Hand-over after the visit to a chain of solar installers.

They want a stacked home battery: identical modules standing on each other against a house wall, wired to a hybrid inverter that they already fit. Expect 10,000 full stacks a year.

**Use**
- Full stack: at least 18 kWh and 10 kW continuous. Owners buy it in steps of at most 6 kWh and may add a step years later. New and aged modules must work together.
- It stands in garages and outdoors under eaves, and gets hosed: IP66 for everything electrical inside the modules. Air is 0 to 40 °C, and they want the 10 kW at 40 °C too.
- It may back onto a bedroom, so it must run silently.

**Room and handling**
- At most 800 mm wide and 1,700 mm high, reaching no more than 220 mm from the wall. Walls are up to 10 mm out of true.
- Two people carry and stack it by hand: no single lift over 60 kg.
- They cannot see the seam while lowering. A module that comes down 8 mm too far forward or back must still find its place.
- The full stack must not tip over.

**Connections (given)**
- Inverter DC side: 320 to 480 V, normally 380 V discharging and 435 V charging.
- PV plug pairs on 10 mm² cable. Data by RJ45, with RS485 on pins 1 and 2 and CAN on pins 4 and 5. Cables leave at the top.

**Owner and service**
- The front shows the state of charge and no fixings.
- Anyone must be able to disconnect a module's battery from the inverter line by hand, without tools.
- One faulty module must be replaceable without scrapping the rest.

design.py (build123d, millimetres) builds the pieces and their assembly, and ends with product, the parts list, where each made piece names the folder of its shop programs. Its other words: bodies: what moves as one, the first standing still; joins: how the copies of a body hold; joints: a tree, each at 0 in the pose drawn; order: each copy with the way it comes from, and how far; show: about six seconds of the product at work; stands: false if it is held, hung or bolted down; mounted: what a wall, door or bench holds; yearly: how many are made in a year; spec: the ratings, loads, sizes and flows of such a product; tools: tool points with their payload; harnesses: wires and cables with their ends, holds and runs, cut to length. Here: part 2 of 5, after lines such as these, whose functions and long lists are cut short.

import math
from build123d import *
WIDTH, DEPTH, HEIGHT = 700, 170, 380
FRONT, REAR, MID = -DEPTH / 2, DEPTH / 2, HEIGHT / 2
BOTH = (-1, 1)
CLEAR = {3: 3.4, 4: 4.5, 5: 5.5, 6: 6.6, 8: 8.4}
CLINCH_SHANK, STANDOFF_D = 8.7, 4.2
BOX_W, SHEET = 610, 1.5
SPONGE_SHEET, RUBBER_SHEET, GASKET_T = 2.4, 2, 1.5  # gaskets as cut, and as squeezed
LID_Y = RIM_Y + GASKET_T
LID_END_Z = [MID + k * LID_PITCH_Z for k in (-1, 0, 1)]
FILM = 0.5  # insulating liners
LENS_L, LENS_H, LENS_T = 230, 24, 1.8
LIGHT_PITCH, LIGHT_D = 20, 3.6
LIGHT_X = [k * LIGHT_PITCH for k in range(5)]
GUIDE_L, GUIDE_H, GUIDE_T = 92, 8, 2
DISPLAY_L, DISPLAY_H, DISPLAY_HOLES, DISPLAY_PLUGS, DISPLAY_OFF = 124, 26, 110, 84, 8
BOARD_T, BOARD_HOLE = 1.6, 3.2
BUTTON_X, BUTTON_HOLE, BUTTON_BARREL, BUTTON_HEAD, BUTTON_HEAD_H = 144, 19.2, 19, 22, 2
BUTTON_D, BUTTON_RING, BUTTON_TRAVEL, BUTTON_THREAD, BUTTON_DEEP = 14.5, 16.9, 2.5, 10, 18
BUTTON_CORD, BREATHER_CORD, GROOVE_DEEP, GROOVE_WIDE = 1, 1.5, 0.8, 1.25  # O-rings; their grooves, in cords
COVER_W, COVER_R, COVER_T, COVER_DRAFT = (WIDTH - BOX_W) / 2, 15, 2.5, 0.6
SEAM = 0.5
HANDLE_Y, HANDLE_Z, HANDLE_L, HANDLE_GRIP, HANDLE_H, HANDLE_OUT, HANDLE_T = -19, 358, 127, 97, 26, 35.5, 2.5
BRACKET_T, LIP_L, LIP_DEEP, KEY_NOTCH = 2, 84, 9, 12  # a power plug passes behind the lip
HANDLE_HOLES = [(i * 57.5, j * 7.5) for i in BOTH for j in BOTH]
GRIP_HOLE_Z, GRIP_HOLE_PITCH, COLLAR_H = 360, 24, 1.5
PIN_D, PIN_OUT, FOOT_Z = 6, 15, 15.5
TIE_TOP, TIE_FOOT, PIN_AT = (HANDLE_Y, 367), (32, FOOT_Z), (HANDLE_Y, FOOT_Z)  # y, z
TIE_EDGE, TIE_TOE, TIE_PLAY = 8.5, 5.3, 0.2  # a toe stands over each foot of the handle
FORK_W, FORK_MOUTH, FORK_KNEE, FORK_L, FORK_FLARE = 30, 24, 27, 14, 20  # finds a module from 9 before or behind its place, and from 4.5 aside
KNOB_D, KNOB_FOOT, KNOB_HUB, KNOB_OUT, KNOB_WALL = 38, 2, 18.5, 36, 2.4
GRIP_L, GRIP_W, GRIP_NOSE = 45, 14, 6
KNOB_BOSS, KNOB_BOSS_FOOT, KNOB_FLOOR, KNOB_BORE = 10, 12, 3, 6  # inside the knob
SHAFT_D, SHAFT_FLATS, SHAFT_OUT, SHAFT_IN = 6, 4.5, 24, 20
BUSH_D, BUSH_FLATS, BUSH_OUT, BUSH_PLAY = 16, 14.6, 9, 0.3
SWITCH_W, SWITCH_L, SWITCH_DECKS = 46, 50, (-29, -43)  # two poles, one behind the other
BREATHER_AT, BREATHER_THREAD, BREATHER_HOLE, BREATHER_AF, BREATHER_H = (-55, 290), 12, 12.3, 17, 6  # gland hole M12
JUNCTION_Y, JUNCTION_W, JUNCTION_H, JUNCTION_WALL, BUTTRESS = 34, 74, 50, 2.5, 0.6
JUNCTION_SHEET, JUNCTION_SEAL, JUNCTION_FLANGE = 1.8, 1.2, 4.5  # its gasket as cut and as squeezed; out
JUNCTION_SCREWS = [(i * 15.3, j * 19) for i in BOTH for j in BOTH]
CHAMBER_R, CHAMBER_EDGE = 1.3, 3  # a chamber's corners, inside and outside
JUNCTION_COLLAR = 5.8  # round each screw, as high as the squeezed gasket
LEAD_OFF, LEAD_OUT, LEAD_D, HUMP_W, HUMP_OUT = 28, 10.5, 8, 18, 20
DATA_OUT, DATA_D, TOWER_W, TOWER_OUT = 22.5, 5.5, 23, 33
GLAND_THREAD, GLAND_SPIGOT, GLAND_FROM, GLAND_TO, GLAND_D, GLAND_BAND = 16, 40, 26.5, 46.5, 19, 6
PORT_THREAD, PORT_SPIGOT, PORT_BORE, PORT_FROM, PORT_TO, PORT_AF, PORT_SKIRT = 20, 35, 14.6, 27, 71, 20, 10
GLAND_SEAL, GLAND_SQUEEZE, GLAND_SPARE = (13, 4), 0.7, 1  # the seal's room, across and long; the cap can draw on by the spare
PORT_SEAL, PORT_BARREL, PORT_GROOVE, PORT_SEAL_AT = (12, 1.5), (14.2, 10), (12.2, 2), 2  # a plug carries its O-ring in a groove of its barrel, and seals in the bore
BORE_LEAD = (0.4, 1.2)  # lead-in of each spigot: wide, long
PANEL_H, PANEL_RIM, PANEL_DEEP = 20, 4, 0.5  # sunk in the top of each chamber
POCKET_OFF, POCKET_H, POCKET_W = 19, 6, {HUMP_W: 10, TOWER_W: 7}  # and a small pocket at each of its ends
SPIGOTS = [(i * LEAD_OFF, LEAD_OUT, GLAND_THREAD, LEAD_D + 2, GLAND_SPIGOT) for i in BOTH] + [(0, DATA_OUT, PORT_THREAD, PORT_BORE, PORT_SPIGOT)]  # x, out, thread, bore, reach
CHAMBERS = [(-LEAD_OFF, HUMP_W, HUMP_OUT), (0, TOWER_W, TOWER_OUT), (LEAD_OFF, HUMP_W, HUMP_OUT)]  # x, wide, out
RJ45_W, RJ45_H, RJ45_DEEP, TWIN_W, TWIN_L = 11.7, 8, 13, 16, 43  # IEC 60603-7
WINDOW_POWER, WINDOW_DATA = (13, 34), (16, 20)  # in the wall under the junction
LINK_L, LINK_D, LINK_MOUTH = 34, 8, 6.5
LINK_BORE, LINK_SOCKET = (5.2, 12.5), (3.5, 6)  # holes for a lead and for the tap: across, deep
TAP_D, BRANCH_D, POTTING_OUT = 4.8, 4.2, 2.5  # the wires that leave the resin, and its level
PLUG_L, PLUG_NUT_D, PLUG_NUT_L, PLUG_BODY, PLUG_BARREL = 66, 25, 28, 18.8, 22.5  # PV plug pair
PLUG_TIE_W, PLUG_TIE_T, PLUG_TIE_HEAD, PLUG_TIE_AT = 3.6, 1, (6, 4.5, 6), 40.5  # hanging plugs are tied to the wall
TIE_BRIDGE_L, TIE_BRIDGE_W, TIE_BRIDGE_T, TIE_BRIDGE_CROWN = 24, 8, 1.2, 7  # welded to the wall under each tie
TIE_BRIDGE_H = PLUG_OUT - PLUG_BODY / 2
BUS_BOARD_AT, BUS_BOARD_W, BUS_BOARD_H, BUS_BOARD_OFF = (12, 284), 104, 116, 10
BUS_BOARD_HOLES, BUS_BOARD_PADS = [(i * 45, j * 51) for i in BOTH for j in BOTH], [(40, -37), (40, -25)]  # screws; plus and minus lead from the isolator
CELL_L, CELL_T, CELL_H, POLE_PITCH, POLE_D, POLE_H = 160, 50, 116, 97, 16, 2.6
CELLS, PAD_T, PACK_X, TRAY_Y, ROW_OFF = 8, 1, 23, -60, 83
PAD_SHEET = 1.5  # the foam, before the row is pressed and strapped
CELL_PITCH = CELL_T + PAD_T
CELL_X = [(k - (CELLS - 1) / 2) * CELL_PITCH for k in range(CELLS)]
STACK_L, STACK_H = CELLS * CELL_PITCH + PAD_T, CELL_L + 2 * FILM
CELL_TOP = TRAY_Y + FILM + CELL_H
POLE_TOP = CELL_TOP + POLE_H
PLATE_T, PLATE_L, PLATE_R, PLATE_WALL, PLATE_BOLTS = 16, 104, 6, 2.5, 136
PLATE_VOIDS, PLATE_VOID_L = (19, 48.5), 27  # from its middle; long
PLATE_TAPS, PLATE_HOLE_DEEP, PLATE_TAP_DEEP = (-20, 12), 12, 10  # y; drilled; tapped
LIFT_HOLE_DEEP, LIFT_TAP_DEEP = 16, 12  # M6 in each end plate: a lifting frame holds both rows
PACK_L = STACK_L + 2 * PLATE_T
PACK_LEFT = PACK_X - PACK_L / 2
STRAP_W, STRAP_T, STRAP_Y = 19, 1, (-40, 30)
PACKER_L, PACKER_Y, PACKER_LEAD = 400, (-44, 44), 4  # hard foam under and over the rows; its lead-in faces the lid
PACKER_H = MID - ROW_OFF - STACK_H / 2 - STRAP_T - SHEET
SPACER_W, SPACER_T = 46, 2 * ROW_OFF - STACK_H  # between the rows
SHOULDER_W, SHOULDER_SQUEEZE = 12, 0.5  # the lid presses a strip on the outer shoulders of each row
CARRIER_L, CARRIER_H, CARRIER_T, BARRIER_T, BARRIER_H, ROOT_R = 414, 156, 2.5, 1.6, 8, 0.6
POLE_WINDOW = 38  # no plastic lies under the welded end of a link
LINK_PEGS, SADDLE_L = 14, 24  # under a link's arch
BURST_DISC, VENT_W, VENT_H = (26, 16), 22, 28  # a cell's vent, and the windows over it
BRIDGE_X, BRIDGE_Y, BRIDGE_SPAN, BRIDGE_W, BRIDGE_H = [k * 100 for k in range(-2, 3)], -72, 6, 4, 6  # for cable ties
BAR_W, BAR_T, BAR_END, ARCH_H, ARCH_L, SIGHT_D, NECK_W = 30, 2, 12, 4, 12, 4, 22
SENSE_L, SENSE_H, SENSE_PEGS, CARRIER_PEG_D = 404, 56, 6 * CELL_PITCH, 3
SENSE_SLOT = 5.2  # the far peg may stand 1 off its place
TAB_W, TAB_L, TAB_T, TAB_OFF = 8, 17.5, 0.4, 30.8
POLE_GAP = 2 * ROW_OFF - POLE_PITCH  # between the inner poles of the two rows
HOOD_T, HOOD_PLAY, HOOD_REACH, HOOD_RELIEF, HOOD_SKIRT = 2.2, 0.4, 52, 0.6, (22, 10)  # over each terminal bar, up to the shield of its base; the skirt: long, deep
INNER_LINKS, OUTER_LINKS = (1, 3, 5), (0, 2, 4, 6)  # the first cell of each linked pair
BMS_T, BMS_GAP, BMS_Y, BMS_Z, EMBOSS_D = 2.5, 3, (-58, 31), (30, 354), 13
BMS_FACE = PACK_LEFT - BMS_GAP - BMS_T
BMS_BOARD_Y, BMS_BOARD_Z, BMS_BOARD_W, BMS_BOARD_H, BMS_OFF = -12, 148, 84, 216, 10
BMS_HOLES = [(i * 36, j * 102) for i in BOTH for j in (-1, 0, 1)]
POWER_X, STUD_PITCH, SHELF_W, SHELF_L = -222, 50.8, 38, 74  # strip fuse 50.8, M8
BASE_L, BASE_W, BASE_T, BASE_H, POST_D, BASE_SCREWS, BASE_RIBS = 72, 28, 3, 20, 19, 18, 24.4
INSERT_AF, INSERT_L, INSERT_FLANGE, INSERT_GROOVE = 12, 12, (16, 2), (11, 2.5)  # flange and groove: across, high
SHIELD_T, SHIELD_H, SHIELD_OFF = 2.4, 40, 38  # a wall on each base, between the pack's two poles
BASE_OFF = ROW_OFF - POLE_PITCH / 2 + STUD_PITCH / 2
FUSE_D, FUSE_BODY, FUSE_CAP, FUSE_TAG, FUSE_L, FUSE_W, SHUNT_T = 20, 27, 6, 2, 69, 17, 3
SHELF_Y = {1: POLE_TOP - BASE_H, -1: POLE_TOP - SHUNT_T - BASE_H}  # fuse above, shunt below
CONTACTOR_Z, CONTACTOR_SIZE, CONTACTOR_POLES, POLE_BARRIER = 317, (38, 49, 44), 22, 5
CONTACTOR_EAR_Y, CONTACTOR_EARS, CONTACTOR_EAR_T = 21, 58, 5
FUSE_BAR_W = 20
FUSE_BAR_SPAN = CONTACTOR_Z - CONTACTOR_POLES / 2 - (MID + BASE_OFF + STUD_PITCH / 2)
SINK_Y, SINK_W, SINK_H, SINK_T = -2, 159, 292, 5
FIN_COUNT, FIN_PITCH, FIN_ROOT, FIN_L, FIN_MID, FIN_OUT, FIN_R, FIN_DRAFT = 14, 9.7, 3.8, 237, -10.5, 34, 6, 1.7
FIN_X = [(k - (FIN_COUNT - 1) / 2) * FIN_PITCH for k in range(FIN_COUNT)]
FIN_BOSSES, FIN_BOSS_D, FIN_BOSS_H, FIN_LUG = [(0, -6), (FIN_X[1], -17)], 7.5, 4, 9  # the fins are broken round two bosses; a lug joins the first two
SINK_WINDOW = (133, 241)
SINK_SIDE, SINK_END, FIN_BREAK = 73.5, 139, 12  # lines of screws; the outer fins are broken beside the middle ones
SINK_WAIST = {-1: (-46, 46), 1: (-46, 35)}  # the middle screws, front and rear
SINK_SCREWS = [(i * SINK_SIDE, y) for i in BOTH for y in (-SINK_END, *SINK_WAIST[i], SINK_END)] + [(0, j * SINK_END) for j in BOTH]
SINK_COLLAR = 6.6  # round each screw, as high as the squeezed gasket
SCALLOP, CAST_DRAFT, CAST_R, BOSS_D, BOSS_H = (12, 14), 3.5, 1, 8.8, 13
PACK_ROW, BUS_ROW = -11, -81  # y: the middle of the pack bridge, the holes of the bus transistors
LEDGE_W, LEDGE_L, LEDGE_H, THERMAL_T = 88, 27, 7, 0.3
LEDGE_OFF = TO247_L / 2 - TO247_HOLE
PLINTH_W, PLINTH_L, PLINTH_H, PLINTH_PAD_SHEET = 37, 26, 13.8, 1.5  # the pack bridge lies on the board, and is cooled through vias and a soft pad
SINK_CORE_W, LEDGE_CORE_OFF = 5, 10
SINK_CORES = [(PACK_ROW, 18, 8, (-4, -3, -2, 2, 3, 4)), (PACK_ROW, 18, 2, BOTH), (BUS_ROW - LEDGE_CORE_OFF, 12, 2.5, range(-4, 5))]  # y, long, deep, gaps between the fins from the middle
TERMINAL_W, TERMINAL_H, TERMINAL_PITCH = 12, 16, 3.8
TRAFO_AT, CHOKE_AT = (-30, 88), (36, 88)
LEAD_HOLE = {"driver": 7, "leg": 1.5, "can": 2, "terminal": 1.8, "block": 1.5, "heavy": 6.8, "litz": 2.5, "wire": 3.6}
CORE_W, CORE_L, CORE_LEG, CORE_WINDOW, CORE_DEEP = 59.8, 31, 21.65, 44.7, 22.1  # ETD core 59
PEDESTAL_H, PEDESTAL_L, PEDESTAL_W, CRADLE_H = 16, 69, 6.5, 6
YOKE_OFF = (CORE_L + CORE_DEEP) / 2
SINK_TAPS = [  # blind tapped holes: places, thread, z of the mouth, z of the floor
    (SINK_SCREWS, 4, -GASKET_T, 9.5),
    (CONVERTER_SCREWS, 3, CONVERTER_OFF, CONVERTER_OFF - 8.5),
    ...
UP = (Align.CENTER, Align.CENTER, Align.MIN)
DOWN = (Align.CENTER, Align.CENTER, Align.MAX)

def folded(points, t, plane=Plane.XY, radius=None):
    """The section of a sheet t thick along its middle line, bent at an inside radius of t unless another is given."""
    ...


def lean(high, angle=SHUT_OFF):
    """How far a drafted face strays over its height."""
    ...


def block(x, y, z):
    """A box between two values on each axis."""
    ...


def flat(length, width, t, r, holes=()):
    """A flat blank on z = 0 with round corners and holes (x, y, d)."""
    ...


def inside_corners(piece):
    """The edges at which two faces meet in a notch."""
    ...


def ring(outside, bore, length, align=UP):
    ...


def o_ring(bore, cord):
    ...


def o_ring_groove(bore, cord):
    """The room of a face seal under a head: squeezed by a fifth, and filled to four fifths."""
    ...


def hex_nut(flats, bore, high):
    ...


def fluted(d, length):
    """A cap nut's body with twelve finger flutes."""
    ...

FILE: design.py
def make_tie_plate():
    """Right-hand. It is screwed to the lower module first; its flared fork leads the upper one's end wall and pin to their place before the housings touch. z = 0 is their seam."""
    h, e, flare = BRACKET_T / 2, TIE_EDGE, math.radians(FORK_FLARE)
    low, sole = TIE_TOP[1] - HEIGHT, HANDLE_Z + HANDLE_H / 2 + TIE_PLAY - HEIGHT
    rear, toe, heel, half = TIE_FOOT[0] - HANDLE_Y, HANDLE_HOLES[0][0], 2 * HANDLE_T - HANDLE_GRIP / 2, FORK_W / 2
    wall = Plane((0, HANDLE_Y, 0), x_dir=(0, 1, 0), z_dir=(1, 0, 0))
    prongs = Plane((h, HANDLE_Y, FORK_KNEE), x_dir=(0, 1, 0), z_dir=(math.cos(flare), 0, -math.sin(flare)))
    fork = folded([(h, FOOT_Z), (h, FORK_KNEE), (h + FORK_L * math.sin(flare), FORK_KNEE + FORK_L * math.cos(flare))], BRACKET_T, Plane.XZ.offset(-HANDLE_Y))
    with BuildPart() as tie:
        with BuildSketch(wall) as outline:  # arched over the plus plug's nut
            Polygon((toe, sole), (heel, sole), (-e, low - e), (e, low - e), (e, FOOT_Z - e), (rear - e, FOOT_Z - e), (rear - e, sole), (rear + e, sole),
                    (rear + e, FOOT_Z + e), (-half, FOOT_Z + e), (-half, FOOT_Z - e), (-e, 0), (-e, sole + TIE_TOE), (toe, sole + TIE_TOE), align=None)
            fillet(outline.vertices(), BRACKET_T)
            with Locations((0, low), (rear, FOOT_Z)):
                Circle(CLEAR[5] / 2, mode=Mode.SUBTRACT)
        extrude(amount=BRACKET_T)
        extrude(fork, amount=half, both=True)
        with BuildSketch(wall):  # the pin stands clear of the slot's floor
            with Locations((0, FOOT_Z + FORK_L - SEAM)):
                SlotCenterToCenter(2 * FORK_L, CLEAR[PIN_D], rotation=90)
        extrude(amount=PIN_OUT, mode=Mode.SUBTRACT)
        with BuildSketch(prongs):
            Polygon((-CLEAR[PIN_D] / 2, BRACKET_T), (CLEAR[PIN_D] / 2, BRACKET_T), (FORK_MOUTH / 2, FORK_L), (-FORK_MOUTH / 2, FORK_L), align=None)
        extrude(amount=BRACKET_T, both=True, mode=Mode.SUBTRACT)
        fillet(tie.edges().filter_by(Axis((0, 0, 0), prongs.z_dir)).group_by(Axis.Z)[-1], h)
    return tie.part


def make_left_tie_plate():
    right_hand = make_tie_plate()
    with BuildPart() as tie:
        mirror(right_hand, Plane.YZ)
    return tie.part


# ---------------------------------------------------------------- display and button
def make_display_lens():
    with BuildPart() as lens:
        with BuildSketch():
            SlotOverall(LENS_L, LENS_H)
        extrude(amount=LENS_T)
        fillet(lens.edges().group_by(Axis.Z)[-1], 0.8)
        with Locations(*[(x, 0) for x in LIGHT_X]):
            Hole(LIGHT_D / 2 + 0.05)
    return lens.part


def make_light_guide():
    with BuildPart() as guide:
        with BuildSketch():
            SlotOverall(GUIDE_L, GUIDE_H)
        extrude(amount=-GUIDE_T)
        with GridLocations(LIGHT_PITCH, 0, len(LIGHT_X), 1):
            Cone(LIGHT_D / 2, LIGHT_D / 2 - 0.06, SHEET + LENS_T, align=UP)
    return guide.part


def make_display_board():
    return flat(DISPLAY_L, DISPLAY_H, BOARD_T, 2, [(i * DISPLAY_HOLES / 2, 0, BOARD_HOLE) for i in BOTH])


def make_button_body():
    groove = o_ring_groove(BUTTON_BARREL, BUTTON_CORD)
    with BuildPart() as body:
        Cylinder(BUTTON_HEAD / 2, BUTTON_HEAD_H, align=UP)
        chamfer(body.edges().sort_by(Axis.Z)[-1], 0.8)
        add(groove, mode=Mode.SUBTRACT)
        Cylinder(BUTTON_BARREL / 2, BUTTON_THREAD, align=DOWN)
        Cylinder(BUTTON_BARREL / 2 - 1, BUTTON_DEEP, align=DOWN)
        with Locations((0, 0, BUTTON_HEAD_H)):
            Cylinder(BUTTON_RING / 2, 0.3, align=DOWN, mode=Mode.SUBTRACT)
            Cylinder(BUTTON_D / 2 + 0.1, 2 * BUTTON_TRAVEL, align=DOWN, mode=Mode.SUBTRACT)
    return body.part


def make_button_cap():
    with BuildPart() as cap:
        with Locations((0, 0, BUTTON_HEAD_H - BUTTON_TRAVEL)):
            Cylinder(BUTTON_D / 2, BUTTON_TRAVEL + 0.3, align=UP)
        fillet(cap.edges().sort_by(Axis.Z)[-1], 0.25)
    return cap.part


def make_button_seal():
    return o_ring(BUTTON_BARREL, BUTTON_CORD)


def make_button_nut():
    return hex_nut(BUTTON_HEAD, BUTTON_BARREL, 3)


# ---------------------------------------------------------------- isolator and breather
def make_knob():
    """A hollow hub with a pointed grip; the point lies toward -x. z = 0 is the end wall."""
    half, seat = GRIP_L / 2, SHAFT_OUT + KNOB_FLOOR
    roof, ceiling = KNOB_HUB - KNOB_WALL, KNOB_OUT - KNOB_WALL - 0.6
    nose, nose_w, tail, flank = 1.5 * KNOB_WALL - half, GRIP_NOSE / 4, half - KNOB_WALL, GRIP_W / 2 - KNOB_WALL
    with BuildPart() as hollow:
        with Locations((0, 0, KNOB_FOOT)):
            Cone(KNOB_D / 2 - KNOB_WALL, KNOB_D / 2 - KNOB_WALL - 0.4, roof - KNOB_FOOT, align=UP)
        fillet(hollow.edges().group_by(Axis.Z)[-1], KNOB_WALL / 2)
    with BuildPart() as slot:  # the grip is cored from below
        with BuildSketch(Plane.XY.offset(KNOB_FOOT)):
            Polygon((nose, -nose_w), (-KNOB_BORE / 2, -flank), (tail, -flank), (tail, flank), (-KNOB_BORE / 2, flank), (nose, nose_w), align=None)
        extrude(amount=ceiling - KNOB_FOOT, taper=1.5)
        fillet([edge for edge in slot.edges() if edge.center().Z > roof], ROOT_R)
    with BuildPart() as knob:
        with BuildSketch(Plane.XY.offset(KNOB_FOOT)) as grip:
            Polygon((-half, -GRIP_NOSE / 2), (-KNOB_BORE / 2, -GRIP_W / 2), (half, -GRIP_W / 2), (half, GRIP_W / 2), (-KNOB_BORE / 2, GRIP_W / 2), (-half, GRIP_NOSE / 2), align=None)
            fillet([v for v in grip.vertices() if abs(v.X) > KNOB_BORE], 2.5)
        extrude(amount=KNOB_OUT - KNOB_FOOT, taper=1.5)
        with BuildSketch(Plane.XZ) as hub:
            Polygon((0, KNOB_FOOT), (KNOB_D / 2, KNOB_FOOT), (KNOB_D / 2 - 0.4, KNOB_HUB), (0, KNOB_HUB), align=None)
            fillet(hub.vertices().group_by(Axis.Y)[-1].sort_by(Axis.X)[-1], 2)
        revolve(axis=Axis.Z)
        fillet(inside_corners(knob.part), ROOT_R)
        add([hollow.part, slot.part], mode=Mode.SUBTRACT)
        with Locations((0, 0, KNOB_BOSS_FOOT)):
            Cone(KNOB_BOSS / 2, KNOB_BOSS / 2 + 0.3, ceiling - KNOB_BOSS_FOOT, align=UP)
        with BuildSketch(Plane.XY.offset(KNOB_BOSS_FOOT)):  # two flats drive the shaft; the draft closes on its end
            Circle(SHAFT_D / 2 + 0.14)
            Rectangle(2 * SHAFT_D, SHAFT_FLATS + 0.28, mode=Mode.INTERSECT)
        extrude(amount=SHAFT_OUT - KNOB_BOSS_FOOT, taper=0.6, mode=Mode.SUBTRACT)
        Cylinder(CLEAR[3] / 2, KNOB_OUT, align=UP, mode=Mode.SUBTRACT)
        with Locations((0, 0, seat)):
            Cone(KNOB_BORE / 2, KNOB_BORE / 2 + 0.15, KNOB_OUT - seat, align=UP, mode=Mode.SUBTRACT)
        with BuildSketch(Plane.XY.offset(KNOB_OUT)):  # shallow recesses in the tail and the point
            with Locations((12, 0)):
                RectangleRounded(14, 3.5, 1)
            with Locations((-12, 0)):
                Trapezoid(5, 14, 84, rotation=90)
        extrude(amount=-1, mode=Mode.SUBTRACT)
    return knob.part


def make_isolator_body():
    face = -SHEET - GASKET_T
    with BuildPart() as body:
        with BuildSketch(Plane.XY.offset(face)):
            RectangleRounded(SWITCH_W, SWITCH_W, 5)
        extrude(amount=-SWITCH_L)
        with BuildSketch(Plane.XY.offset(face)):
            Circle(BUSH_D / 2)
            Rectangle(2 * BUSH_D, BUSH_FLATS, mode=Mode.INTERSECT)
        extrude(amount=BUSH_OUT - face)
        with Locations((0, 0, -SHAFT_IN)):
            Cylinder(SHAFT_D / 2 + 0.03, SHAFT_IN + BUSH_OUT, align=UP, mode=Mode.SUBTRACT)
        with BuildSketch(Plane.YZ.offset(SWITCH_W / 2)):  # wells of the terminal screws, toward the lid
            with Locations(*[(j * SWITCH_W / 3, z) for j in BOTH for z in SWITCH_DECKS]):
                Circle(2.5)
        extrude(amount=-6, mode=Mode.SUBTRACT)
    return body.part


def make_isolator_shaft():
    with BuildPart() as shaft:
        with Locations((0, 0, SHAFT_OUT)):
            Cylinder(SHAFT_D / 2, SHAFT_OUT + SHAFT_IN, align=DOWN)
            Cylinder(3 / 2, 9, align=DOWN, mode=Mode.SUBTRACT)
            with GridLocations(0, SHAFT_FLATS + SHAFT_D, 1, 2):
                Box(SHAFT_D, SHAFT_D, SHAFT_OUT - KNOB_BOSS_FOOT + 1, align=DOWN, mode=Mode.SUBTRACT)
    return shaft.part


def make_isolator_nut():
    return hex_nut(21, BUSH_D, 4)


def make_isolator_gasket():
    return ring(BUSH_D + 10, BUSH_D + BUSH_PLAY, RUBBER_SHEET)


def make_breather():
    groove = o_ring_groove(BREATHER_THREAD, BREATHER_CORD)
    with BuildPart() as vent:
        with BuildSketch():
            RegularPolygon(BREATHER_AF / 2, 6, major_radius=False)
        extrude(amount=BREATHER_H)
        chamfer(vent.edges().group_by(Axis.Z)[-1], 0.6)
        add(groove, mode=Mode.SUBTRACT)
        Cylinder(BREATHER_THREAD / 2, 10, align=DOWN)
        with Locations((0, 0, BREATHER_H / 2)):  # the bore ends at the membrane
            Cylinder(3.5, 10 + BREATHER_H / 2, align=DOWN, mode=Mode.SUBTRACT)
    return vent.part


def make_breather_seal():
    return o_ring(BREATHER_THREAD, BREATHER_CORD)


def make_breather_nut():
    return hex_nut(BREATHER_AF, BREATHER_THREAD, 5)


# ---------------------------------------------------------------- junction and plugs
def junction_bores(way):
    """The drafted bores of the three spigots that point one way along y, each with its lead-in."""
    wide, long = BORE_LEAD
    with BuildPart() as bores:
        for x, out, _, bore, reach in SPIGOTS:
            with Locations(Plane((x, way * reach, out), z_dir=(0, way, 0))):
                Cone(bore / 2 - 0.35, bore / 2 + 0.05, reach, align=DOWN)
                Cone(bore / 2, bore / 2 + wide, long, align=DOWN)
    return list(bores.solids())


def buttress_width(thread, below):
    """So far below the axis of its spigot."""
    return thread + BUTTRESS / 2 + 2 * lean(below)


def chamber_room(wide, out):
    with BuildPart() as room:
        with BuildSketch(Plane.XY.offset(JUNCTION_SEAL)):
            Rectangle(wide - 2 * JUNCTION_WALL, JUNCTION_H - 2 * JUNCTION_WALL)
        extrude(amount=out - JUNCTION_WALL - JUNCTION_SEAL, taper=1)
        fillet([e for e in room.edges() if e.center().Z > JUNCTION_FLANGE], CHAMBER_R)
    return room.part


def make_junction_body():
    """Three closed chambers on one flange: plus, data, minus, each with a threaded spigot up and down."""
    bores = junction_bores(1) + junction_bores(-1)
    rooms = [Pos(x, 0) * chamber_room(wide, out) for x, wide, out in CHAMBERS]
    with BuildPart() as body:
        with BuildSketch(Plane.XY.offset(JUNCTION_SEAL)):
            Rectangle(2 * LEAD_OFF, JUNCTION_H)
        extrude(amount=JUNCTION_FLANGE - JUNCTION_SEAL, taper=1)
        for x, wide, out in CHAMBERS:
            with BuildSketch(Plane.XY.offset(JUNCTION_SEAL)):
                with Locations((x, 0)):
                    Rectangle(wide, JUNCTION_H)
            extrude(amount=out - JUNCTION_SEAL, taper=1)
        fillet([e for e in body.edges().filter_by(Axis.Y) if e.center().Z > LEAD_OUT], CHAMBER_EDGE)
        for x, out, thread, _, reach in SPIGOTS:
            for z, proud in ((JUNCTION_SEAL, 0), (out, BUTTRESS)):  # buttresses, where the parting climbs to the spigots' axis
                with BuildSketch(Plane.XY.offset(z)):
                    with Locations((x, 0)):
                        Rectangle(buttress_width(thread, out - z), JUNCTION_H + 2 * proud)
            loft(ruled=True)
            with Locations((x, 0, out)):
                Cylinder(thread / 2, 2 * reach, rotation=(90, 0, 0))
        add(bores + rooms, mode=Mode.SUBTRACT)
        for x, wide, out in CHAMBERS:
            with BuildSketch(Plane.XY.offset(out)):
                with Locations((x, 0)):
                    RectangleRounded(wide - 2 * PANEL_RIM, PANEL_H, 2)
                    with GridLocations(0, 2 * POCKET_OFF, 1, 2):
                        RectangleRounded(POCKET_W[wide], POCKET_H, 2)
            extrude(amount=-PANEL_DEEP, mode=Mode.SUBTRACT)
        with Locations(*JUNCTION_SCREWS):
            Cone(JUNCTION_COLLAR / 2 - 0.1, JUNCTION_COLLAR / 2, JUNCTION_SEAL, align=UP)
            Cylinder(CLEAR[3] / 2, JUNCTION_FLANGE, align=UP, mode=Mode.SUBTRACT)
    return body.part


def make_junction_gasket():
    with BuildPart() as gasket:
        add(flat(JUNCTION_W, JUNCTION_H, JUNCTION_SHEET, 1, [(x, y, JUNCTION_COLLAR) for x, y in JUNCTION_SCREWS]))
        with BuildSketch():  # it overhangs the wall's windows and shields their edges
            RectangleRounded(*[size - 3 for size in WINDOW_DATA], 3)
            with GridLocations(2 * LEAD_OFF, 0, 2, 1):
                RectangleRounded(*[size - 3 for size in WINDOW_POWER], 3)
        extrude(amount=JUNCTION_SHEET, mode=Mode.SUBTRACT)
    return gasket.part


def make_through_link():
    """A butt splice for two bus leads; y is out. Both barrels are crimped on the bench; the link is then drawn into its chamber through a spigot, and the tap soldered into its middle."""
    with BuildPart() as link:
        Cylinder(LINK_D / 2, LINK_L, rotation=(0, 90, 0))
        with Locations(*[Plane((i * LINK_L / 2, 0, 0), z_dir=(-i, 0, 0)) for i in BOTH]):
            Cylinder(LINK_BORE[0] / 2, LINK_BORE[1], align=UP, mode=Mode.SUBTRACT)
            Cone(LINK_MOUTH / 2, 0, LINK_MOUTH / 2, align=UP, mode=Mode.SUBTRACT)
        with Locations(Plane.XZ.offset(LINK_D / 2)):
            Cylinder(LINK_SOCKET[0] / 2, LINK_SOCKET[1], align=DOWN, mode=Mode.SUBTRACT)
    return link.part


def make_link_potting():
    """Resin round a link and the jackets of its three wires: it takes their pull and twist, and seals the chamber."""
    room = chamber_room(HUMP_W, HUMP_OUT)
    with BuildPart() as resin:
        add(room)
        split(bisect_by=Plane.XY.offset(POTTING_OUT))
        with Locations((0, 0, LEAD_OUT)):
            Cylinder(LEAD_D / 2, JUNCTION_H, rotation=(90, 0, 0), mode=Mode.SUBTRACT)
            Cylinder(TAP_D / 2, LEAD_OUT, align=DOWN, mode=Mode.SUBTRACT)
    return resin.part


def make_socket_potting():
    """Resin round the twin socket, poured while bungs stand in both ports: an open port doesn't lead into the housing."""
    room, bores = chamber_room(TOWER_W, TOWER_OUT), junction_bores(1) + junction_bores(-1)
    with BuildPart() as resin:
        add(room)
        split(bisect_by=Plane.XY.offset(POTTING_OUT))
        add(bores, mode=Mode.SUBTRACT)
        with Locations((0, 0, DATA_OUT)):
            Box(TWIN_W, TWIN_L, TWIN_W, mode=Mode.SUBTRACT)
            Cylinder(BRANCH_D / 2, DATA_OUT, align=DOWN, mode=Mode.SUBTRACT)
    return resin.part


def make_bus_board():
    return flat(BUS_BOARD_W, BUS_BOARD_H, BOARD_T, 2, [(x, y, BOARD_HOLE) for x, y in BUS_BOARD_HOLES] + [(x, y, LEAD_HOLE["wire"]) for x, y in BUS_BOARD_PADS])

def make_gland_cap():
    with BuildPart() as cap:
        add(fluted(GLAND_D, GLAND_TO - GLAND_FROM))
        Cylinder(GLAND_D / 2, GLAND_BAND, align=UP)
        Cylinder(GLAND_THREAD / 2, GLAND_SPIGOT - GLAND_FROM + GLAND_SPARE, align=UP, mode=Mode.SUBTRACT)
        Cylinder(GLAND_SEAL[0] / 2, GLAND_SPIGOT - GLAND_FROM + GLAND_SEAL[1], align=UP, mode=Mode.SUBTRACT)
        Hole(LEAD_D / 2)
    return cap.part


def make_gland_seal():
    return ring(GLAND_SEAL[0], LEAD_D, GLAND_SEAL[1] + GLAND_SQUEEZE)


def make_port_seal():
    return o_ring(*PORT_SEAL)


def make_data_socket():
    with BuildPart() as socket:
        Box(TWIN_W, TWIN_L, TWIN_W)
        with GridLocations(0, TWIN_L - RJ45_DEEP, 1, 2):
            Box(RJ45_W + 0.2, RJ45_DEEP, RJ45_H + 0.2, mode=Mode.SUBTRACT)
    return socket.part


def make_data_plug():
    """A sealed RJ45 plug: coupling nut from z = 0, gland behind it, the barrel and the plug's nose toward -z."""
    length, seat, groove = PORT_TO - PORT_FROM, PORT_SPIGOT - PORT_FROM, ring(PORT_BORE, *PORT_GROOVE, Align.CENTER)
    nose = PORT_FROM + seat - TWIN_L / 2 + RJ45_DEEP - 0.3
    with BuildPart() as plug:
        Cylinder(PORT_AF / 2 - 1, length, align=UP)
        chamfer(plug.edges().sort_by(Axis.Z)[-1], 1.5)
        Cylinder(TOWER_W / 2, PORT_SKIRT, align=UP)
        for start, long in ((PORT_SKIRT, 15), (28, 13)):
            with BuildSketch(Plane.XY.offset(start)):
                RegularPolygon(PORT_AF / 2, 6, major_radius=False)
                Circle(TOWER_W / 2 - 0.2, mode=Mode.INTERSECT)
            extrude(amount=long)
        Cylinder(PORT_THREAD / 2, seat, align=UP, mode=Mode.SUBTRACT)
        with Locations((0, 0, seat)):
            Cylinder(PORT_BARREL[0] / 2, PORT_BARREL[1], align=DOWN)
        with BuildSketch(Plane.XY.offset(seat)):
            RectangleRounded(RJ45_W, RJ45_H, 0.8)
        extrude(amount=-nose)
        with Locations((0, 0, PORT_SEAL_AT)):
            add(groove, mode=Mode.SUBTRACT)
    return plug.part


def plug_back(face):
    """Cable nut and body of a power plug, from its tail at z = 0 to the given height."""
    with BuildPart() as back:
        add(fluted(PLUG_NUT_D, PLUG_NUT_L))
        Cylinder(PLUG_BODY / 2, face, align=UP)
    return back.part


def make_female_plug():
    """PV female: stepped barrel and two latch arms."""
    shoulder = PLUG_L - PLUG_BARREL
    with BuildPart() as plug:
        add(plug_back(shoulder))
        with Locations((0, 0, shoulder)):
            Cylinder(9.2 / 2, 4.5, align=UP)
            Cylinder(8 / 2, PLUG_BARREL, align=UP)
            Cylinder(4 / 2, PLUG_BARREL, align=UP, mode=Mode.SUBTRACT)
        with BuildSketch(Plane.XZ):
            with Locations((0, shoulder)):
                Polygon((6.9, 0), (8, 0), (8, 9.05), (8.6, 9.05), (7.7, 13), (6.9, 13), align=None)
            mirror(about=Plane.YZ)
        extrude(amount=1.8, both=True)
    return plug.part


def make_male_plug():
    """PV male: sleeve round the pin, and two loops for the latch arms."""
    with BuildPart() as plug:
        add(plug_back(PLUG_L - 23))
        with Locations((0, 0, PLUG_L)):
            Cylinder(12 / 2, 23, align=DOWN)
            Box(PLUG_BODY, 7, 9, align=DOWN)
            with GridLocations(14.3, 0, 2, 1):
                Box(1.9, 4, 9, align=DOWN, mode=Mode.SUBTRACT)
            Cylinder(9.7 / 2, 5, align=DOWN, mode=Mode.SUBTRACT)
            Cylinder(8.1 / 2, 23, align=DOWN, mode=Mode.SUBTRACT)
        with Locations((0, 0, PLUG_L - 23)):
            Cylinder(4 / 2, 9.5, align=UP)
    return plug.part


def make_plug_tie():
    """A cable tie round a plug's body and the crown of its bridge, which lies toward +y."""
    r, corner = PLUG_BODY / 2, Vector(TIE_BRIDGE_W / 2, PLUG_BODY / 2 + TIE_BRIDGE_T)
    leaves = corner.normalized().rotate(Axis.Z, -math.degrees(math.acos(r / corner.length))) * r
    with BuildPart() as tie:
        with BuildSketch():
            with BuildLine():
                Polyline((leaves.X, leaves.Y), (corner.X, corner.Y), (-corner.X, corner.Y), (-leaves.X, leaves.Y))
                ThreePointArc((-leaves.X, leaves.Y), (0, -r), (leaves.X, leaves.Y))
            loop = make_face()
            offset(amount=PLUG_TIE_T)
            add(loop, mode=Mode.SUBTRACT)
        extrude(amount=PLUG_TIE_W / 2, both=True)
        with Locations((0, -r - PLUG_TIE_T / 2)):
            Box(*PLUG_TIE_HEAD, align=(Align.CENTER, Align.MAX, Align.CENTER))
    return tie.part


def make_tie_bridge():
    """Its two feet are welded to the right wall, on z = 0, so that no hole goes through it. A plug lies on its crown, and the tie passes under it."""
    h, rise, crown, reach = TIE_BRIDGE_T / 2, TIE_BRIDGE_H - TIE_BRIDGE_T, TIE_BRIDGE_CROWN / 2, TIE_BRIDGE_L / 2
    section = folded([(-reach, h), (-crown - rise, h), (-crown, h + rise), (crown, h + rise), (crown + rise, h), (reach, h)], TIE_BRIDGE_T, Plane.XZ)
    with BuildPart() as bridge:
        extrude(section, amount=TIE_BRIDGE_W / 2, both=True)
        fillet([e for e in bridge.edges().filter_by(Axis.Z) if abs(e.center().X) > reach - h], 2)
    return bridge.part


def make_female_seal_cap():
    """Pushed over an unused barrel; z = 0 is the barrel's tip."""
    with BuildPart() as cap:
        with Locations((0, 0, 2)):
            Cylinder(12 / 2, 19, align=DOWN)
        Cylinder(7.1 / 2, 17, align=DOWN, mode=Mode.SUBTRACT)
    return cap.part


def make_male_seal_cap():
    """Pushed into an unused sleeve; z = 0 is the sleeve's mouth."""
    with BuildPart() as cap:
        Cylinder(12 / 2, 2, align=UP)
        Cylinder(10.3 / 2, 5, align=DOWN)
        Cylinder(6.5 / 2, 5, align=DOWN, mode=Mode.SUBTRACT)
    return cap.part


# ---------------------------------------------------------------- cell pack
def make_cell():
    with BuildPart() as cell:
        with BuildSketch():
            RectangleRounded(CELL_T, CELL_L, 2)
        extrude(amount=CELL_H)
        with BuildSketch(Plane.XY.offset(CELL_H)):
            SlotOverall(*BURST_DISC, rotation=90)
        extrude(amount=-1, mode=Mode.SUBTRACT)
        with Locations(*[(0, j * POLE_PITCH / 2, CELL_H) for j in BOTH]):
            Cylinder(POLE_D / 2, POLE_H, align=UP)
    return cell.part


def make_cell_pad():
    return flat(CELL_H - 2, CELL_L - 4, PAD_SHEET, 3)


def make_row_liner():
    return flat(STACK_L - 2 * PAD_T, CELL_H - 2, FILM, 3)


def make_tray_liner():
    return flat(STACK_L - 2 * PAD_T, 2 * ROW_OFF + STACK_H + 10, FILM, 3)


def make_end_plate():
    """A hollow profile; x = 0 bears on the cells, the straps run round its outer corners."""
    with BuildPart() as plate:
        with BuildSketch() as section:
            Rectangle(PLATE_T, STACK_H, align=(Align.MIN, Align.CENTER))
            fillet(section.vertices().group_by(Axis.X)[-1], PLATE_R)
            with Locations(*[(PLATE_T / 2, j * y) for j in BOTH for y in PLATE_VOIDS]):
                RectangleRounded(PLATE_T - 2 * PLATE_WALL, PLATE_VOID_L, 1.5, mode=Mode.SUBTRACT)
            with Locations(*[(PLATE_T / 2, j * PLATE_BOLTS / 2) for j in BOTH]):
                Circle(CLEAR[6] / 2, mode=Mode.SUBTRACT)
        extrude(amount=PLATE_L)
        with BuildSketch(Plane.YZ.offset(PLATE_T)):  # tapped M5 for the management plate
            with Locations(*[(0, y - TRAY_Y) for y in PLATE_TAPS]):
                Circle(5 / 2)
        extrude(amount=-PLATE_HOLE_DEEP, mode=Mode.SUBTRACT)
        with Locations((PLATE_T / 2, 0, PLATE_L)):  # tapped M6 for the lifting frame
            Cylinder(6 / 2, LIFT_HOLE_DEEP, align=DOWN, mode=Mode.SUBTRACT)
    return plate.part


def make_strap():
    with BuildPart() as strap:
        with BuildSketch():
            RectangleRounded(PACK_L + 2 * STRAP_T, STACK_H + 2 * STRAP_T, PLATE_R + STRAP_T)
            RectangleRounded(PACK_L, STACK_H, PLATE_R, mode=Mode.SUBTRACT)
        extrude(amount=STRAP_W / 2, both=True)
    return strap.part


def make_row_packer():
    """Fills the room between a row's straps and the housing's floor or top."""
    with BuildPart() as packer:
        add(block((-PACKER_L / 2, PACKER_L / 2), PACKER_Y, (0, PACKER_H)))
        chamfer(packer.edges().filter_by(Axis.X).group_by(Axis.Z)[-1].sort_by(Axis.Y)[-1], PACKER_LEAD)
    return packer.part


def make_row_spacer():
    return flat(PACKER_L, SPACER_W, SPACER_T, 3)


def make_shoulder_strip():
    return flat(PACKER_L, LID_Y - FILM - CELL_TOP - CARRIER_T + SHOULDER_SQUEEZE, SHOULDER_W, 1)


def bridge_hollows():
    with BuildPart() as hollows:
        with BuildSketch():
            with Locations(*[(x, BRIDGE_Y) for x in BRIDGE_X]):
                Rectangle(BRIDGE_SPAN, BRIDGE_W + 1)
        extrude(amount=CARRIER_T + BRIDGE_H - BARRIER_T, taper=3)
    return hollows.part


def make_link_carrier():
    """Lies on a row of cells and carries the sense board. Each link sits on a saddle with two pegs, between barriers; -y faces the other row."""
    webs = [((x + CELL_PITCH / 2, j * POLE_PITCH / 2), k in firsts) for j, firsts in ((-1, INNER_LINKS), (1, OUTER_LINKS)) for k, x in enumerate(CELL_X[:-1])]
    saddles, barriers = [at for at, linked in webs if linked], [at for at, linked in webs if not linked]
    seat, saddle_h = POLE_H + BAR_T - BOARD_T, POLE_H + ARCH_H - CARRIER_T
    with BuildPart() as carrier:
        with BuildSketch():
            RectangleRounded(CARRIER_L, CARRIER_H, 4)
            with Locations(*[(x, 0) for x in CELL_X]):
                RectangleRounded(VENT_W, VENT_H, 3, mode=Mode.SUBTRACT)
                with GridLocations(0, POLE_PITCH, 1, 2):
                    RectangleRounded(POLE_WINDOW, POLE_WINDOW, 6, mode=Mode.SUBTRACT)
        extrude(amount=CARRIER_T)
        for spots, long, high in ((barriers, POLE_WINDOW, BARRIER_H), (saddles, SADDLE_L, saddle_h)):
            with BuildSketch(Plane.XY.offset(CARRIER_T)):
                with Locations(*spots):
                    SlotOverall(long, BARRIER_T, rotation=90)
            extrude(amount=high, taper=1)
        floor = carrier.faces().filter_by(Axis.Z).group_by(Axis.Z)[1][0]
        fillet([edge for wire in floor.inner_wires() if wire.bounding_box().size.X < ARCH_L for edge in wire.edges()], ROOT_R)
        with Locations(*[(x, y + j * LINK_PEGS / 2, CARRIER_T) for x, y in saddles for j in BOTH]):
            Cone(CARRIER_PEG_D / 2 + 0.05, CARRIER_PEG_D / 2 - 0.05, saddle_h + BAR_T, align=UP)
        with BuildSketch(Plane.XY.offset(CARRIER_T)):  # tie bridges for the data lead, cored from below
            with Locations(*[(x, BRIDGE_Y) for x in BRIDGE_X]):
                Rectangle(BRIDGE_SPAN + 2 * BARRIER_T, BRIDGE_W)
        extrude(amount=BRIDGE_H, taper=1)
        add(bridge_hollows(), mode=Mode.SUBTRACT)
        with Locations((0, 0, CARRIER_T)):
            with GridLocations(0, (SENSE_H + VENT_H) / 2, 1, 2):  # lands for the board's adhesive
                Box(SENSE_L, 8, seat - CARRIER_T, align=UP)
            with GridLocations(SENSE_PEGS, 0, 2, 1):
                Cone(CARRIER_PEG_D / 2, CARRIER_PEG_D / 2 - 0.1, 3.5, align=UP)
    return carrier.part


def arched_link(pitch):
    """Joins two poles; the arch lets the cells swell, the sight holes guide the laser."""
    h, reach, crown = BAR_T / 2, pitch / 2 + BAR_END, ARCH_L / 2
    section = folded([(-reach, h), (-crown - ARCH_H, h), (-crown, h + ARCH_H), (crown, h + ARCH_H), (crown + ARCH_H, h), (reach, h)], BAR_T, Plane.XZ)
    with BuildPart() as link:
        extrude(section, amount=BAR_W / 2, both=True)
        fillet([e for e in link.edges().filter_by(Axis.Z) if abs(e.center().X) > pitch / 2], 3)
        with GridLocations(pitch, 0, 2, 1):
            Hole(SIGHT_D / 2)
    return link.part


def make_cell_link():
    with BuildPart() as link:
        add(arched_link(CELL_PITCH))
        with GridLocations(0, LINK_PEGS, 1, 2):
            Hole(CARRIER_PEG_D / 2 + 0.2)
    return link.part


def make_row_bridge():
    return arched_link(POLE_GAP)


def bar_corners(reach, margin=0):
    """A terminal bar's outline about its pole, with a margin round it; the neck runs toward -x."""
    half = [(BAR_END + margin, BAR_W / 2 + margin), (-BAR_END, BAR_W / 2 + margin), (-2 * BAR_END, NECK_W / 2 + margin), (-reach, NECK_W / 2 + margin)]
    return half + [(x, -y) for x, y in reversed(half)]


def make_terminal_bar():
    """From a row's first pole, at the origin, to the fuse or the shunt."""
    reach = POWER_X - PACK_X - CELL_X[0]
    with BuildPart() as bar:
        with BuildSketch() as outline:
            Polygon(*bar_corners(BAR_END - reach), align=None)
            fillet(outline.vertices(), 3)
            Circle(SIGHT_D / 2, mode=Mode.SUBTRACT)
            with Locations((reach, 0)):
                Circle(CLEAR[8] / 2, mode=Mode.SUBTRACT)
        extrude(amount=BAR_T)
    return bar.part


def make_pole_cover():
    """Two hoods on one web, bonded on the terminal bars for good; z runs toward the cells. The middle pack bolts and their key pass between its skirts."""
    rim, (long, deep) = HOOD_PLAY + BARRIER_T, HOOD_SKIRT
    with BuildPart() as cover:
        with BuildSketch():
            with GridLocations(0, POLE_GAP, 1, 2):
                Polygon(*bar_corners(HOOD_REACH, rim), align=None)
        extrude(amount=HOOD_T + BAR_T, taper=1)
        with BuildSketch():
            with Locations(*[(-HOOD_REACH, j * ((POLE_GAP - NECK_W - BARRIER_T) / 2 - HOOD_PLAY)) for j in BOTH]):
                Rectangle(long, BARRIER_T, align=(Align.MIN, Align.CENTER))
        extrude(amount=HOOD_T + deep, taper=1)
        with BuildSketch():
            with Locations((BAR_END + rim, 0)):
                Rectangle(2 * BAR_END, POLE_GAP, align=(Align.MAX, Align.CENTER))
        extrude(amount=HOOD_T, taper=1)
        with BuildSketch(Plane.XY.offset(HOOD_T)):
            with GridLocations(0, POLE_GAP, 1, 2):
                Polygon(*bar_corners(HOOD_REACH, HOOD_PLAY), align=None)
        extrude(amount=BAR_T, mode=Mode.SUBTRACT)
        with BuildSketch(Plane.XY.offset(HOOD_T - HOOD_RELIEF)):  # over each pole's weld, and out over its sense tab
            with GridLocations(0, POLE_GAP + POLE_D, 1, 2):
                RectangleRounded(POLE_D, 2 * POLE_D, 3)
        extrude(amount=BAR_T + HOOD_RELIEF, mode=Mode.SUBTRACT)
    return cover.part


def make_sense_board():
    with BuildPart() as board:
        add(flat(SENSE_L, SENSE_H, BOARD_T, 2, [(-SENSE_PEGS / 2, 0, BOARD_HOLE)]))
        with BuildSketch():
            with Locations(*[(x, 0) for x in CELL_X]):  # the cells' vents stay free
                RectangleRounded(VENT_W, VENT_H, 3)
            with Locations((SENSE_PEGS / 2, 0)):  # the hole places the board, the slot only lines it up
                SlotOverall(SENSE_SLOT, BOARD_HOLE)
        extrude(amount=BOARD_T, mode=Mode.SUBTRACT)
    return board.part


def make_sense_tab():
    return flat(TAB_W, TAB_L, TAB_T, 1)


# ---------------------------------------------------------------- management and switching
def make_management_plate():
    """Stands on four embosses on the left end plates (x = 0), with a shelf each for fuse and shunt."""
    h, face = BMS_T / 2, -BMS_GAP - BMS_T
    seats = [Plane.YZ.location * Pos(y, MID + row * ROW_OFF) for row in BOTH for y in PLATE_TAPS]
    shelves = [folded([(face + h, 0), (face + h, y - h), (face - SHELF_W, y - h)], BMS_T, Plane.XY.offset(MID + row * BASE_OFF)) for row, y in SHELF_Y.items()]
    collars = [Plane.YZ.offset(face).location * Pos(CONTACTOR_EAR_Y, CONTACTOR_Z + j * CONTACTOR_EARS / 2) for j in BOTH]
    collars += [Plane.XZ.offset(-y).location * Pos(POWER_X - PACK_LEFT, MID + row * BASE_OFF + j * BASE_SCREWS / 2) for row, y in SHELF_Y.items() for j in BOTH]
    with BuildPart() as plate:
        add(block((face, -BMS_GAP), BMS_Y, BMS_Z))
        fillet(plate.edges().filter_by(Axis.X), 3)
        for shelf in shelves:
            extrude(shelf, amount=SHELF_L / 2, both=True)
        fillet(plate.edges().filter_by(Axis.Y).group_by(Axis.X)[0], 3)
        with Locations(*seats):
            Cone(EMBOSS_D / 2 + BMS_GAP, EMBOSS_D / 2, BMS_GAP, align=DOWN)
            with Locations((0, 0, -BMS_T)):
                Cone(EMBOSS_D / 2 + BMS_GAP, EMBOSS_D / 2, BMS_GAP, align=DOWN, mode=Mode.SUBTRACT)
            Cylinder(CLEAR[5] / 2, BMS_T, align=DOWN, mode=Mode.SUBTRACT)
        with Locations(*collars):  # drawn collars, tapped M4
            Cylinder((4 + BMS_T) / 2, BMS_T + COLLAR_H, align=UP)
            Cylinder(4 / 2, BMS_T + COLLAR_H, align=UP, mode=Mode.SUBTRACT)
        with BuildSketch(Plane.YZ.offset(face)):
            with Locations(*[(BMS_BOARD_Y + y, BMS_BOARD_Z + z) for y, z in BMS_HOLES]):
                Circle(STANDOFF_D / 2)
        extrude(amount=BMS_T, mode=Mode.SUBTRACT)
    return plate.part


def make_management_board():
    return flat(BMS_BOARD_W, BMS_BOARD_H, BOARD_T, 2, [(x, y, BOARD_HOLE) for x, y in BMS_HOLES])


def insert_body():
    """A grooved hexagon under a round flange, whose face is z = 0."""
    groove = ring(2 * INSERT_AF, *INSERT_GROOVE)
    with BuildPart() as body:
        with BuildSketch():
            RegularPolygon(INSERT_AF / 2, 6, major_radius=False)
        extrude(amount=-INSERT_L)
        Cylinder(INSERT_FLANGE[0] / 2, INSERT_FLANGE[1], align=DOWN)
        with Locations((0, 0, INSERT_GROOVE[1] - INSERT_L)):
            add(groove, mode=Mode.SUBTRACT)
    return body.part


def make_base_insert():
    body = insert_body()
    with BuildPart() as insert:
        add(body)
        Hole(8 / 2)
    return insert.part


def make_terminal_base():
    """Strip holder 50.8, for the fuse or the shunt. The flanges of its two M8 inserts stand over the posts, so that the bolts clamp metal only; the shield faces the other pole."""
    insert, post = insert_body(), BASE_H - INSERT_FLANGE[1]
    with BuildPart() as base:
        add(flat(BASE_W, BASE_L, BASE_T, 5, [(0, j * BASE_SCREWS / 2, CLEAR[4]) for j in BOTH]))
        add(block((-BASE_W / 2, BASE_W / 2), (STUD_PITCH / 2, SHIELD_OFF + SHIELD_T / 2), (0, BASE_T)))
        with BuildSketch(Plane.XY.offset(BASE_T)):
            with Locations((0, SHIELD_OFF)):
                Rectangle(BASE_W, SHIELD_T)
        extrude(amount=SHIELD_H - BASE_T, taper=COVER_DRAFT)
        with BuildSketch(Plane.XY.offset(BASE_T)):  # stiffening ribs, run into the shield
            with Locations((0, SHIELD_OFF)):
                with GridLocations(BASE_RIBS, 0, 2, 1):
                    Rectangle(2, SHIELD_OFF + BASE_L / 2 - 6, align=(Align.CENTER, Align.MAX))
        extrude(amount=5, taper=1)
        with Locations(*[(0, j * STUD_PITCH / 2, post) for j in BOTH]):
            Cone(POST_D / 2 + 0.3, POST_D / 2, post - BASE_T, align=DOWN)
        fillet(inside_corners(base.part).filter_by(lambda edge: edge.center().Z > BASE_T - ROOT_R), ROOT_R)
        with GridLocations(0, STUD_PITCH, 1, 2):  # cored from below, to a closed floor under each insert
            Cone(INSERT_AF / 2 + 1, INSERT_AF / 2 - 0.5, BASE_H - INSERT_L - 2.5, align=UP, mode=Mode.SUBTRACT)
            with Locations((0, 0, BASE_H)):
                add(insert, mode=Mode.SUBTRACT)
    return base.part


def make_fuse():
    with BuildPart() as fuse:
        add(flat(FUSE_W, FUSE_L, FUSE_TAG, 3, [(0, j * STUD_PITCH / 2, CLEAR[8] + 0.3) for j in BOTH]))
        with Locations((0, 0, FUSE_TAG / 2)):
            Cylinder(FUSE_D / 2 - 0.5, FUSE_BODY, rotation=(90, 0, 0))
            with GridLocations(0, FUSE_BODY - FUSE_CAP, 1, 2):
                Cylinder(FUSE_D / 2, FUSE_CAP, rotation=(90, 0, 0))
    return fuse.part


def make_shunt():
    with BuildPart() as shunt:
        add(flat(FUSE_BAR_W, BASE_L, SHUNT_T, 1, [(0, j * STUD_PITCH / 2, CLEAR[8]) for j in BOTH]))
        with Locations((0, 0, SHUNT_T)):  # the thinner resistance element
            Box(FUSE_BAR_W, 10, 1, align=DOWN, mode=Mode.SUBTRACT)
    return shunt.part


def make_fuse_bar():
    return flat(FUSE_BAR_W, FUSE_BAR_SPAN + FUSE_BAR_W - 2, BAR_T, 4, [(0, FUSE_BAR_SPAN / 2, CLEAR[8]), (0, -FUSE_BAR_SPAN / 2, CLEAR[5])])


def make_contactor():
    """Its ears lie on x = 0 and its two M5 poles end at y = 0."""
    wide, deep, high = CONTACTOR_SIZE
    with BuildPart() as body:
        add(block((-wide, 0), (-deep - 2, -2), (-high / 2, high / 2)))
        fillet(body.edges().filter_by(Axis.Y).group_by(Axis.X)[0], 5)
        with BuildSketch(Plane.YZ):
            with Locations((CONTACTOR_EAR_Y - POLE_TOP, 0)):
                SlotCenterToCenter(CONTACTOR_EARS, 10, rotation=90)
                with GridLocations(0, CONTACTOR_EARS, 1, 2):
                    Circle(CLEAR[4] / 2, mode=Mode.SUBTRACT)
        extrude(amount=-CONTACTOR_EAR_T)
        add(block((-wide, 0), (-2, POLE_BARRIER), (-BARRIER_T / 2, BARRIER_T / 2)))
        with Locations(*[Plane.XZ.location * Pos(POWER_X - BMS_FACE, j * CONTACTOR_POLES / 2) for j in BOTH]):
            Cylinder(TERMINAL_W / 2, 2, align=UP)
            Cylinder(5 / 2, 10, align=UP, mode=Mode.SUBTRACT)
    return body.part


# ---------------------------------------------------------------- heat sink and converter
def sink_outline():
    """The flange, scalloped to pass the lid's nuts."""
    with BuildSketch() as outline:
        RectangleRounded(SINK_W, SINK_H, 6)
        with Locations(*[(SINK_W / 2, z - MID) for z in LID_END_Z]):
            RectangleRounded(*SCALLOP, 3, mode=Mode.SUBTRACT)
    return outline.sketch


def sink_fin(breaks=()):
    """One fin, broken at the given heights."""
    ends = [FIN_MID - FIN_L / 2, *[y + j * FIN_BREAK / 2 for y in breaks for j in BOTH], FIN_MID + FIN_L / 2]
    with BuildPart() as fin:
        with BuildSketch(Plane.YX):
            for low, high in zip(ends[::2], ends[1::2]):
                with Locations(((low + high) / 2, 0)):
                    Rectangle(high - low, FIN_ROOT)
        extrude(amount=FIN_OUT + SHEET + GASKET_T, taper=FIN_DRAFT)
        tips = fin.edges().filter_by(Axis.X).group_by(Axis.Z)[0].sort_by(Axis.Y)
        fillet([tips[0], tips[-1]], FIN_R)
    return fin.part


def sink_casting(stock=0):
    """Die-cast: fins outward through the wall, seats for the converter inward; stock lies on the ledge."""
    outline, inside = sink_outline(), Plane.XY.offset(SINK_T)
    breaks = {x: [y for at, y in FIN_BOSSES if abs(at - x) < FIN_BREAK / 2] for x in FIN_X} | {FIN_X[0]: SINK_WAIST[-1], FIN_X[-1]: SINK_WAIST[1]}
    fins = {x: sink_fin(own) for x, own in breaks.items()}
    with BuildPart() as sink:
        extrude(outline, amount=SINK_T, taper=FIN_DRAFT)
        with BuildSketch(inside):  # ledge for the bus bridge
            with Locations((0, BUS_ROW - LEDGE_OFF)):
                RectangleRounded(LEDGE_W, LEDGE_L, 2)
        extrude(amount=LEDGE_H + stock - SINK_T, taper=2 * CAST_DRAFT)
        with BuildSketch(inside):  # a plinth under each half of the pack bridge
            with Locations(*[(i * (LEDGE_W - PLINTH_W) / 2, PACK_ROW) for i in BOTH]):
                RectangleRounded(PLINTH_W, PLINTH_L, 2)
        extrude(amount=PLINTH_H - SINK_T, taper=2 * CAST_DRAFT)
        with BuildSketch(inside):  # pedestals under the transformer's yokes
            with Locations(*[(TRAFO_AT[0], TRAFO_AT[1] + j * YOKE_OFF) for j in BOTH]):
                RectangleRounded(PEDESTAL_L, PEDESTAL_W, 2)
        extrude(amount=PEDESTAL_H + CRADLE_H - SINK_T, taper=CAST_DRAFT)
        with BuildSketch(Plane.XZ.offset(-TRAFO_AT[1])):  # their horns locate the core
            with Locations((TRAFO_AT[0], PEDESTAL_H)):
                Polygon(*[(i * (CORE_W / 2 + play), z) for i, play, z in ((-1, 0.2, 0), (1, 0.2, 0), (1, 0.6, CRADLE_H), (-1, 0.6, CRADLE_H))], align=None)
        extrude(amount=CORE_L, both=True, mode=Mode.SUBTRACT)
        for spots, _, mouth, _ in SINK_TAPS:
            high = (mouth if mouth > 0 else BOSS_H) - SINK_T
            with Locations(*[(x, y, SINK_T) for x, y in spots]):
                Cone(BOSS_D / 2, BOSS_D / 2 - high * math.tan(math.radians(FIN_DRAFT)), high, align=UP)
        for x, fin in fins.items():
            with Locations((x, 0)):
                add(fin)
        with Locations(*FIN_BOSSES):
            Cone(FIN_BOSS_D / 2 - 0.3, FIN_BOSS_D / 2, FIN_BOSS_H, align=DOWN)
        roots = [wire for face in sink.faces().filter_by(Axis.Z).sort_by(SortBy.AREA)[-2:] for wire in face.inner_wires()]
        fillet([edge for wire in roots if abs(wire.bounding_box().center().X) < SINK_W / 2 - BOSS_D for edge in wire.edges()], CAST_R)
        for y, long, deep, gaps in SINK_CORES:  # plinths and ledge are cored from outside, between the fins
            with BuildSketch(Plane.XY.offset(-CAST_R)):
                with Locations(*[(k * FIN_PITCH, y) for k in gaps]):
                    RectangleRounded(SINK_CORE_W, long, 1.5 * CAST_R)
            extrude(amount=CAST_R + deep, taper=CAST_DRAFT, mode=Mode.SUBTRACT)
        with Locations(*SINK_SCREWS):
            Cone(SINK_COLLAR / 2 - 0.1, SINK_COLLAR / 2, GASKET_T, align=DOWN)
        with Locations(*[(x, y, -FIN_BOSS_H) for x, y in FIN_BOSSES]):
            Cone(FIN_BOSS_D / 4, FIN_BOSS_D / 4 - 0.4, FIN_BOSS_H - CAST_R, align=UP, mode=Mode.SUBTRACT)
        with BuildSketch(Plane.YX):
            with Locations((0, FIN_X[0] + FIN_PITCH / 2)):
                Rectangle(FIN_LUG, FIN_PITCH)
        extrude(amount=FIN_BOSS_H, taper=2 * CAST_DRAFT)
    return sink.part


def make_heat_sink():
    with BuildPart() as sink:
        add(sink_casting())
        for spots, d, mouth, floor in SINK_TAPS:
            with Locations(*[(x, y, (mouth + floor) / 2) for x, y in spots]):
                Cylinder(d / 2, abs(mouth - floor), mode=Mode.SUBTRACT)
    return sink.part


def make_sink_gasket():
    outline = sink_outline()
    with BuildPart() as gasket:
        extrude(outline, amount=SPONGE_SHEET)
        with BuildSketch():
            with Locations((0, FIN_MID)):
                RectangleRounded(*SINK_WINDOW, 2)
            with Locations(*SINK_SCREWS):  # it closes all round each collar
                Circle(SINK_COLLAR / 2)
        extrude(amount=SPONGE_SHEET, mode=Mode.SUBTRACT)
    return gasket.part
